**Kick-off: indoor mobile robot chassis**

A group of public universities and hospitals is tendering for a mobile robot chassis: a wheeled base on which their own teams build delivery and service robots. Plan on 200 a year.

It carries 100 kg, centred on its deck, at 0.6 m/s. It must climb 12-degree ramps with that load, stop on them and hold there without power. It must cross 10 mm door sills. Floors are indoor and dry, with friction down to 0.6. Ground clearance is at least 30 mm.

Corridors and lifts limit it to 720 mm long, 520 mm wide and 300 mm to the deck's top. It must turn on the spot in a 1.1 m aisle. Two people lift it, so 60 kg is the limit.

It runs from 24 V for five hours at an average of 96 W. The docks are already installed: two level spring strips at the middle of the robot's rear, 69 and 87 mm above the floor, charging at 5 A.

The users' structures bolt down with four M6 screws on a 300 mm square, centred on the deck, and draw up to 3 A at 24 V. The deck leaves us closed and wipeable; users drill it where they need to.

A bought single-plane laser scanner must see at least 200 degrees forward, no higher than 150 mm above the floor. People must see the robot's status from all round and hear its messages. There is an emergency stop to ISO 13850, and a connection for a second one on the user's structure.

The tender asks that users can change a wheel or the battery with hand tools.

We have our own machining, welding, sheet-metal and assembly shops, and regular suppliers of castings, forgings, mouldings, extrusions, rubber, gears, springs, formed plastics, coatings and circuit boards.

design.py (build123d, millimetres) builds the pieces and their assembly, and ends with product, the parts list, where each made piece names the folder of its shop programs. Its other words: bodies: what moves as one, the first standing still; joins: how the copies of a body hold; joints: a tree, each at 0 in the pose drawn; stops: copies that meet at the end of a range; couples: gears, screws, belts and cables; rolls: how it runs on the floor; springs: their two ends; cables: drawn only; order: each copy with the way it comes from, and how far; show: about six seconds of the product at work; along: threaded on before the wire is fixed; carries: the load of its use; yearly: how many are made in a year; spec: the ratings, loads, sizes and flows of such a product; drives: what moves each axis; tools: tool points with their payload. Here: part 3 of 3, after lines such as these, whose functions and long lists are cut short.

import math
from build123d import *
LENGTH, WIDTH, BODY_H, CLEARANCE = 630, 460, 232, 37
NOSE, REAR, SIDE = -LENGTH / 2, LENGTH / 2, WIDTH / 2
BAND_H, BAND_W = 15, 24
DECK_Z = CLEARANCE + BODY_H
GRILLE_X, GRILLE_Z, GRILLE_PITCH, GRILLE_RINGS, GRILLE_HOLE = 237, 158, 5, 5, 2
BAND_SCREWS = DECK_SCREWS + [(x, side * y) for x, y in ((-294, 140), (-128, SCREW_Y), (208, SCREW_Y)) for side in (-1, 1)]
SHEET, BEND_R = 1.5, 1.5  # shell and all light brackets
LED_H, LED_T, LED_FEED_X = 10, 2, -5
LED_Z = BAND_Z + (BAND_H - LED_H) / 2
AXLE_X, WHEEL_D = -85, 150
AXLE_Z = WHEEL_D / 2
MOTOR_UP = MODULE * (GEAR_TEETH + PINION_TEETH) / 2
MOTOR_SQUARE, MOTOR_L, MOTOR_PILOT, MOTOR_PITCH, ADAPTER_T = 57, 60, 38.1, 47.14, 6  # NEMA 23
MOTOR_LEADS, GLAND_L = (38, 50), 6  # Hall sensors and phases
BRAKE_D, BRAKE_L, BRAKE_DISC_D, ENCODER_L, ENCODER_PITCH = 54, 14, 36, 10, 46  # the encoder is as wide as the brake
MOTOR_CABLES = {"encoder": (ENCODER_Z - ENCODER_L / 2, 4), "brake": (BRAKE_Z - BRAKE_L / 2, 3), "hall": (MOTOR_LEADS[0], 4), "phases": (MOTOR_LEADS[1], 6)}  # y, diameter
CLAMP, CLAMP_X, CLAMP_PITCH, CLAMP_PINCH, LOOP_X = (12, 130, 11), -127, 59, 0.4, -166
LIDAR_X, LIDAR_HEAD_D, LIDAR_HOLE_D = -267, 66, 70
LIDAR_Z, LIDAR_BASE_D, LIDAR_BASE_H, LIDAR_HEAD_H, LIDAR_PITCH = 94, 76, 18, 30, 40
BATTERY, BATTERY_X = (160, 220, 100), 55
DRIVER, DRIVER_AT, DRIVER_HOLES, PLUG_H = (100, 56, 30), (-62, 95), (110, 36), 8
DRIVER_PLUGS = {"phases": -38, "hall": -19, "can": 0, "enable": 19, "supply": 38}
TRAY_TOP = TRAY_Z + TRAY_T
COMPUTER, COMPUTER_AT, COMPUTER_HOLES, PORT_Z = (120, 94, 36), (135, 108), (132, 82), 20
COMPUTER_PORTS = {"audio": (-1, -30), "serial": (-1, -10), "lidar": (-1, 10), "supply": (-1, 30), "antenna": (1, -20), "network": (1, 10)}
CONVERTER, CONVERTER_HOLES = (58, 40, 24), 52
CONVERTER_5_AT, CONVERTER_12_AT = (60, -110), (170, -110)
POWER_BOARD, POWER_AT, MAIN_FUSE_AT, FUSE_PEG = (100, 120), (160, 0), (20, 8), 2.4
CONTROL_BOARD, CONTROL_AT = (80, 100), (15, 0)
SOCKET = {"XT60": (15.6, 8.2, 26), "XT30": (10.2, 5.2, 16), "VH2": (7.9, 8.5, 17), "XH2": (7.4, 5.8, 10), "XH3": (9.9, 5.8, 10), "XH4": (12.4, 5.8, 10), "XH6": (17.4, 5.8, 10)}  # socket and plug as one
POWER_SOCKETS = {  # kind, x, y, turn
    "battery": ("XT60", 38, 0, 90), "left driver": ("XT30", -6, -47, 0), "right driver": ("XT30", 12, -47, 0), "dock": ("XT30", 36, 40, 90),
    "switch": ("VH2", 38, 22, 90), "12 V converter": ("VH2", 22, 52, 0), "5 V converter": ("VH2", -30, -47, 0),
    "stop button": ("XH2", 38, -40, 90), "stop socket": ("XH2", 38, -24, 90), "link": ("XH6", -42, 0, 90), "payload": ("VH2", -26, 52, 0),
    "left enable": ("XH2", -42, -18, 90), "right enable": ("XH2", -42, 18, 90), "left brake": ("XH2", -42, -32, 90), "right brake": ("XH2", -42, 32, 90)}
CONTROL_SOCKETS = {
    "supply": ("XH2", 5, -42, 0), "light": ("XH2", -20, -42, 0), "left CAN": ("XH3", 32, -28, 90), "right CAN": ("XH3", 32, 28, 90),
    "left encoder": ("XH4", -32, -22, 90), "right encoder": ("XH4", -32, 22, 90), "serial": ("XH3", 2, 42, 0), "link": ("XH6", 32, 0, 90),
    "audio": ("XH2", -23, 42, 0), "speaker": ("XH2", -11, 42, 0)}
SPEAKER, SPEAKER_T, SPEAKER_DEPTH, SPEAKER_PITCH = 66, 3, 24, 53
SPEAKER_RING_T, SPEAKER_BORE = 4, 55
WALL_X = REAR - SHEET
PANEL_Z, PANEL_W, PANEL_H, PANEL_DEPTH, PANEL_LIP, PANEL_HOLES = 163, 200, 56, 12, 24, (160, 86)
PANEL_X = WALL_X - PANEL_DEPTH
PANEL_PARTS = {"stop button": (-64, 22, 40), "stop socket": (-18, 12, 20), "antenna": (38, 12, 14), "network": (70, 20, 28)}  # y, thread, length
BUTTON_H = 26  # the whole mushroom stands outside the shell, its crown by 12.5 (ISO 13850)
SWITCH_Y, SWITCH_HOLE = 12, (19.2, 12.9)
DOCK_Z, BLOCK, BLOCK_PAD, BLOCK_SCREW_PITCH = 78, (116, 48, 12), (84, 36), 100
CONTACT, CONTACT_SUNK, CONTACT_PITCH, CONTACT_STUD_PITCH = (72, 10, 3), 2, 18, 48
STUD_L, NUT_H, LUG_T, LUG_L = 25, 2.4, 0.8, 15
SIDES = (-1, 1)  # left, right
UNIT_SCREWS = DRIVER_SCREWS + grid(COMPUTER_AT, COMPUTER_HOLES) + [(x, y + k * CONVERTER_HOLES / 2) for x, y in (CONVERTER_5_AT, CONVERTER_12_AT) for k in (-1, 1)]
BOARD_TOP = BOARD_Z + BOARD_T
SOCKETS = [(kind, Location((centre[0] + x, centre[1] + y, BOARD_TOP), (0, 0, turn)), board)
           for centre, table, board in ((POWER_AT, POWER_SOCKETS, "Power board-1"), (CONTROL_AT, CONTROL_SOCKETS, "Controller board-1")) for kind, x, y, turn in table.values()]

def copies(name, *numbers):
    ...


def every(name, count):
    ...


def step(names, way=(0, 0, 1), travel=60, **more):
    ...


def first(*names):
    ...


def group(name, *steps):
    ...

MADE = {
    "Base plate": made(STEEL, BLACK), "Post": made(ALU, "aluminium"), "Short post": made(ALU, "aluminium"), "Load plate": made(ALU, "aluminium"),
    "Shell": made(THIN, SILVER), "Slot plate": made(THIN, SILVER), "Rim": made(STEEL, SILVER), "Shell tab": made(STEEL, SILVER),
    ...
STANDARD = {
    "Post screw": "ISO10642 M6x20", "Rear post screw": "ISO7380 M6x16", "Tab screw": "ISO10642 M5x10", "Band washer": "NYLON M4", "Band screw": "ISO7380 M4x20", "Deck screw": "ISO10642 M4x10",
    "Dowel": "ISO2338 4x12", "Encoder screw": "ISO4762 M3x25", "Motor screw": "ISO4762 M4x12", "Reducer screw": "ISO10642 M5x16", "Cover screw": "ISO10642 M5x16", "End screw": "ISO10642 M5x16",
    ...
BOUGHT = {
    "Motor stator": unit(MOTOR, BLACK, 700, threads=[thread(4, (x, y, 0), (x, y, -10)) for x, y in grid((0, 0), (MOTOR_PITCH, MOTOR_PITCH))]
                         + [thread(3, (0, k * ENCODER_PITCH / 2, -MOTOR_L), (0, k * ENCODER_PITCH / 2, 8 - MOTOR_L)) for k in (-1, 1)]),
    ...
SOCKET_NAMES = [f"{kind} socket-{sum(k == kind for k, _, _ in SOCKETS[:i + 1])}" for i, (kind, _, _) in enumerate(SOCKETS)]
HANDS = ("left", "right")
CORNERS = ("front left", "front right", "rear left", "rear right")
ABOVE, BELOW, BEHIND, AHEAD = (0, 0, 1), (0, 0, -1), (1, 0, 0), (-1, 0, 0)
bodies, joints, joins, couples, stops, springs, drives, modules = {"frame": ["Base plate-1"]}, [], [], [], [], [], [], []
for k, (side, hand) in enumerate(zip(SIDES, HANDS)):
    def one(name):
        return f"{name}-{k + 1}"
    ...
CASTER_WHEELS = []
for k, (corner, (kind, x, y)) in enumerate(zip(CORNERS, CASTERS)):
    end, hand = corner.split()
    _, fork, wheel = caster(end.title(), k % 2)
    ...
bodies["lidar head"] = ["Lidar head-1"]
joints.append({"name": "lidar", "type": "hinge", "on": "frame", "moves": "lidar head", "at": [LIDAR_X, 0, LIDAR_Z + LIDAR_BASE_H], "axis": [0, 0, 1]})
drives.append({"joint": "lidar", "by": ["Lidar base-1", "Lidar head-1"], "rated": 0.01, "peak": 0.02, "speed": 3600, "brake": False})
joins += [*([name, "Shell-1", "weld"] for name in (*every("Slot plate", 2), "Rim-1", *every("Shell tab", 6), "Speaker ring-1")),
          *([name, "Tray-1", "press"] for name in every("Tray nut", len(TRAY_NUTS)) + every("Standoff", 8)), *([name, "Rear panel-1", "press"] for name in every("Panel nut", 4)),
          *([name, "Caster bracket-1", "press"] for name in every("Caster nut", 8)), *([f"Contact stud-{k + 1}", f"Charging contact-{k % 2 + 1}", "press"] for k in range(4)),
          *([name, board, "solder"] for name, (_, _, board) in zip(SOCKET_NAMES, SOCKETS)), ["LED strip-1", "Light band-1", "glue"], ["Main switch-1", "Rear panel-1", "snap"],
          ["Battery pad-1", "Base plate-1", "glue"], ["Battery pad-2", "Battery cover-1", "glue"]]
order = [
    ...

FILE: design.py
    step([*every("Motor driver", 2), "Computer-1", "Converter 5 V-1", "Converter 12 V-1"]), step(every("Unit screw", len(UNIT_SCREWS))), step("Cable clamp-1"), step(every("Clamp screw", 3)),
    *(s for board in ("Power board-1", "Controller board-1") for s in (
        group(board[:-2].lower(), first(board), step([name for name, (_, _, b) in zip(SOCKET_NAMES, SOCKETS) if b == board], ABOVE, 10)), step("@" + board[:-2].lower()))),
    step(every("Board screw", 8)),
    group("rear panel", first("Rear panel-1"), step(every("Panel nut", 4), AHEAD, 10), step(["Stop button-1", "Stop socket-1", "Antenna-1", "Network socket-1", "Main switch-1"], BEHIND, 70),
          step(["Stop button nut-1", "Stop socket nut-1", "Antenna nut-1", "Network socket nut-1"], AHEAD, 45)),
    *(group(f"contact {k}", first(f"Charging contact-{k}"), step(copies("Contact stud", k, k + 2), BEHIND, 30)) for k in (1, 2)),
    group("contacts", first("Contact block-1"), step("@contact 1", BEHIND, 30), step("@contact 2", BEHIND, 30), step(every("Contact nut", 4), AHEAD, 15),
          step(every("Ring lug", 2), AHEAD, 15), step(copies("Contact nut", 5, 6), AHEAD, 15)),  # each lug is clamped between two nuts
    group("shell", first("Shell-1"), step("Slot plate-1", BELOW, 90), step("Slot plate-2", ABOVE, 90), step(every("Shell tab", 6), BELOW, 15), step("Speaker ring-1", (0, 1, 0), 15), step("Rim-1", ABOVE, 10),
          step("Loudspeaker-1", (0, 1, 0), 15), step(every("Speaker screw", 4), (0, 1, 0), 15), step("@contacts", AHEAD, 20), step(every("Block screw", 2), BEHIND, 15),
          step("@rear panel", AHEAD, 30), step(every("Panel screw", 4), BEHIND, 15)),
    step("@shell", ABOVE, 240), step(every("Tab screw", 6), BELOW, 15),
    group("light band", first("Light band-1"), step("LED strip-1", ABOVE, 20)), step("@light band"), step(every("Band washer", len(BAND_SCREWS))), step(every("Band screw", len(BAND_SCREWS))),
    step("Load plate-1"), step(copies("Post screw", *range(9, 15))), step("Deck-1"), step(every("Deck screw", 6))]


def cable(d, finish, *corners, start="frame"):
    """A cable along straight runs, bent at 3.3 diameters round each corner; its first point lies on the body start."""
    p = [Vector(c) for c in corners]
    ways = [(b - a).normalized() for a, b in zip(p, p[1:])]
    through = [(p[0], ways[0])]
    for corner, a, b in zip(p[1:], ways, ways[1:]):
        back = 3.3 * d * math.tan(math.radians(a.get_angle(b)) / 2)
        through += [(corner - a * back, a), (corner + b * back, b)]
    through.append((p[-1], ways[-1]))
    return {"d": d, "finish": finish + " plastic", "through": [[start if k == 0 else "frame", [round(v, 2) for v in q], [round(v, 4) for v in way]] for k, (q, way) in enumerate(through)]}


def plug(centre, table, name, z, dx=0.0, dy=0.0):
    """The end of a cable's way: from height z down into a board's plug."""
    kind, x, y, _ = table[name]
    return [(centre[0] + x + dx, centre[1] + y + dy, h) for h in (z, BOARD_TOP + SOCKET[kind][2])]


def power(name, z, dy=0.0):
    return plug(POWER_AT, POWER_SOCKETS, name, z, dy=dy)


def control(name, z, dx=0.0):
    return plug(CONTROL_AT, CONTROL_SOCKETS, name, z, dx)


def port(name, z, stand_off=30):
    end, y = COMPUTER_PORTS[name]
    x, y, level = COMPUTER_AT[0] + end * COMPUTER[0] / 2, COMPUTER_AT[1] + y, TRAY_TOP + PORT_Z
    return [(x + end * stand_off, y, z), (x + end * stand_off, y, level), (x + end * PLUG_H, y, level)]


def converter(centre, end, z):
    x, level = centre[0] + end * CONVERTER[0] / 2, TRAY_TOP + CONVERTER[2] / 2
    return [(x + end * 20, centre[1], z), (x + end * 20, centre[1], level), (x, centre[1], level)]


def driver(side, name, z):
    return [(DRIVER_AT[0] + DRIVER_PLUGS[name], side * DRIVER_AT[1], h) for h in (z, TRAY_TOP + DRIVER[2] + PLUG_H)]


def panel(name, x, z):
    y, _, length = PANEL_PARTS[name]
    return [(PANEL_X - length, y, PANEL_Z), (x, y, PANEL_Z), (x, y, z)]


def lug(k, z):
    """From a charging contact's lug up behind the caster bracket, and forward over it."""
    x, y, level = WALL_X - BLOCK[2] - NUT_H - LUG_T / 2, CONTACT_STUD_PITCH / 2 + LUG_L, DOCK_Z + k * CONTACT_PITCH / 2
    lane = y + 14 - 2.5 * k
    return [(x, y, level), (x, lane, level), (277, lane, level), (277, lane, 138), (222, lane, 138), (222, lane, z)]


# Supply rails
#   24 V battery: the pack, 30 A fuse F1 on the power board, two 4 mm2 leads to an XT60 plug.
#   24 V motors:  through stop relay K1 (30 A), then F2 and F3 (15 A) and a 2 x 1.5 mm2 cable to each driver; 5 A rated and 10 A peak a side.
#                 R7 (22 ohm) first charges the drivers' capacitors from the stop chain; the controller closes K1 only across less than 3 V.
#   24 V switched: through F4 (7.5 A) and the main switch; feeds both converters (2.5 A), the stop chain (0.6 A) and, by F6 (3 A), the payload's outlet under the load plate's slot.
#   12 V, 5 A: its converter, to the computer.   5 V, 3 A: its converter, to the controller board, its amplifier (0.6 A) and the LED strip (1 A).
#   Charging, 5 A: the two rear contacts, F5 (10 A) and diodes D3 and D4 to the pack, also when it is flat. Nothing bridges the diodes, so only the dock can make the contacts live.
# Each motor: three phases (3 x 1.5 mm2) and five Hall wires to its driver; its encoder to the controller board; its brake (0.25 A) to the power board; the driver hangs on CAN.
# Stop: the button and the second-button socket lie in series, and feed K1's coil, both drivers' enable inputs and both brakes. So either cuts the drives twice over and lets the brakes close,
#   as do the main switch, a blown fuse or a flat pack. The controller board switches their low sides, which open when it resets or commands cease. There is no fan.
# Lidar (USB, 5 V), antenna and network socket go to the computer; its RS-232 line and its audio go to the controller board, whose amplifier drives the loudspeaker.
cables = [
    *(cable(4, colour, (BATTERY_X + BATTERY[0] / 2, dy, 100), (152, dy, 100), (152, dy, 150), (228, dy, 150), (228, dy, 230), *power("battery", 230, dy)) for colour, dy in (("red", 3.6), ("black", -3.6))),
    cable(4, "black", *panel("stop button", 240, 214), *power("stop button", 214)),
    cable(4, "black", *panel("stop socket", 250, 214), *power("stop socket", 214)),
    cable(5, "black", (PANEL_X - 17.1, SWITCH_Y, PANEL_Z), (250, SWITCH_Y, PANEL_Z), (250, SWITCH_Y, 222), *power("switch", 222)),
    cable(5, "blue", *panel("network", 250, 234), *port("network", 234)),
    cable(3, "black", *panel("antenna", 262, 226), *port("antenna", 226)),
    *(cable(3, colour, *lug(k, 216), *power("dock", 216, -2.5 * k)) for colour, k in (("red", -1), ("black", 1))),
    cable(5, "red", *power("12 V converter", 238)[::-1], *converter(CONVERTER_12_AT, 1, 238)),
    cable(4, "red", *power("5 V converter", 220)[::-1], *converter(CONVERTER_5_AT, 1, 220)),
    cable(5, "red", *converter(CONVERTER_12_AT, -1, 254)[::-1], *port("supply", 254)),
    cable(4, "red", *control("supply", 218)[::-1], *converter(CONVERTER_5_AT, -1, 218)),
    cable(5, "grey", *power("link", 214)[::-1], *control("link", 214)),
    cable(3, "grey", *control("serial", 220)[::-1], *port("serial", 220, 36)),
    cable(3, "grey", *control("audio", 226)[::-1], *port("audio", 226, 20)),
    *(cable(1.6, colour, *control("light", LED_Z + dz, dx)[::-1], (LED_FEED_X + dx, BAND_W + LED_T - SIDE, LED_Z + dz)) for colour, dx, dz in (("red", -1.25, 3), ("black", 1.25, 7))),
    cable(3, "grey", (GRILLE_X + 8, SHEET - SIDE + SPEAKER_RING_T + SPEAKER_DEPTH, GRILLE_Z), (GRILLE_X + 8, -188, GRILLE_Z), (GRILLE_X + 8, -188, 243), (GRILLE_X + 8, -150, 243), *control("speaker", 243)),
    cable(4, "black", (LIDAR_X + LIDAR_BASE_D / 2 + GLAND_L, 0, LIDAR_Z + 7), (-178, 0, LIDAR_Z + 7), (-178, 0, 254), *port("lidar", 254))]
for side, hand in zip(SIDES, HANDS):
    ends = {"encoder": (-45, control(f"{hand} encoder", 212)), "brake": (-70, [(47, side * 20, 224), *power(f"{hand} brake", 224)]),
            **{name: (DRIVER_AT[0] + DRIVER_PLUGS[name], driver(side, name, z)) for name, z in (("hall", 234), ("phases", 241))}}
    for name, (rise_x, end) in ends.items():  # a free loop forward and up, then aft through the clamp on the tray
        (y, d), motor_z = MOTOR_CABLES[name], AXLE_Z + MOTOR_UP
        gland_x, low = AXLE_X - (MOTOR_SQUARE if name in DRIVER_PLUGS else BRAKE_D) / 2 - GLAND_L, TRAY_TOP + d / 2
        way = [(x, side * y, z) for x, z in ((gland_x, motor_z), (LOOP_X, motor_z), (LOOP_X, low), (rise_x, low), (rise_x, end[0][2]))]
        cables.append(cable(d, "black" if name in DRIVER_PLUGS else "grey", *way, *end, start=f"{hand} arm"))
    cables += [cable(4, "grey", *control(f"{hand} CAN", 239)[::-1], *driver(side, "can", 239)),
               cable(3, "yellow", *power(f"{hand} enable", 238)[::-1], *driver(side, "enable", 238)),
               cable(5, "red", *power(f"{hand} driver", 248)[::-1], *driver(side, "supply", 248))]

product = {
    "name": "DGCH600 mobile robot chassis",
    "yearly": 200,
    "pieces": {**{name: {**piece, "folder": name.lower().replace(" ", "_")} for name, piece in MADE.items()}, **{name: {"bought": size} for name, size in STANDARD.items()}, **BOUGHT,
               **{name: {"bought": STANDARD[name], "finish": "stainless steel"} for name in ("Deck screw", "Band screw")}},
    "bodies": bodies, "joins": joins, "joints": joints, "stops": stops, "couples": couples, "springs": springs, "drives": drives, "cables": cables, "order": order,
    "rolls": {"along": [-1, 0, 0], "wheels": [*([f"{hand} wheel", f"Tyre-{k + 1}"] for k, hand in enumerate(HANDS)), *CASTER_WHEELS]},
    "tools": [{"on": "Deck-1", "at": [0, 0, DECK_Z], "payload_kg": 100}],
    "carries": [{"on": ["Deck-1"], "newtons": 1000}, {"on": ["Load plate-1"], "newtons": 1000}],  # loose on the deck, or bolted to the plate
    "show": [{"light": True, "move": {"lidar": 360}, "seconds": 0.8}, {"move": {"roll": 800, "lidar": 1440}, "seconds": 2.2},
             {"move": {"roll": 720, "lidar": 1800, **{f"{corner} swivel": 180 for corner in CORNERS}}, "seconds": 0.8}, {"move": {"roll": 0, "lidar": 2880}, "seconds": 2.2}],
    "spec": {"size": [PANEL_X + BUTTON_H - NOSE, WIDTH, DECK_Z], "grams": 50000, "volts": 24, "watts": 96, "run_hours": 5},
}
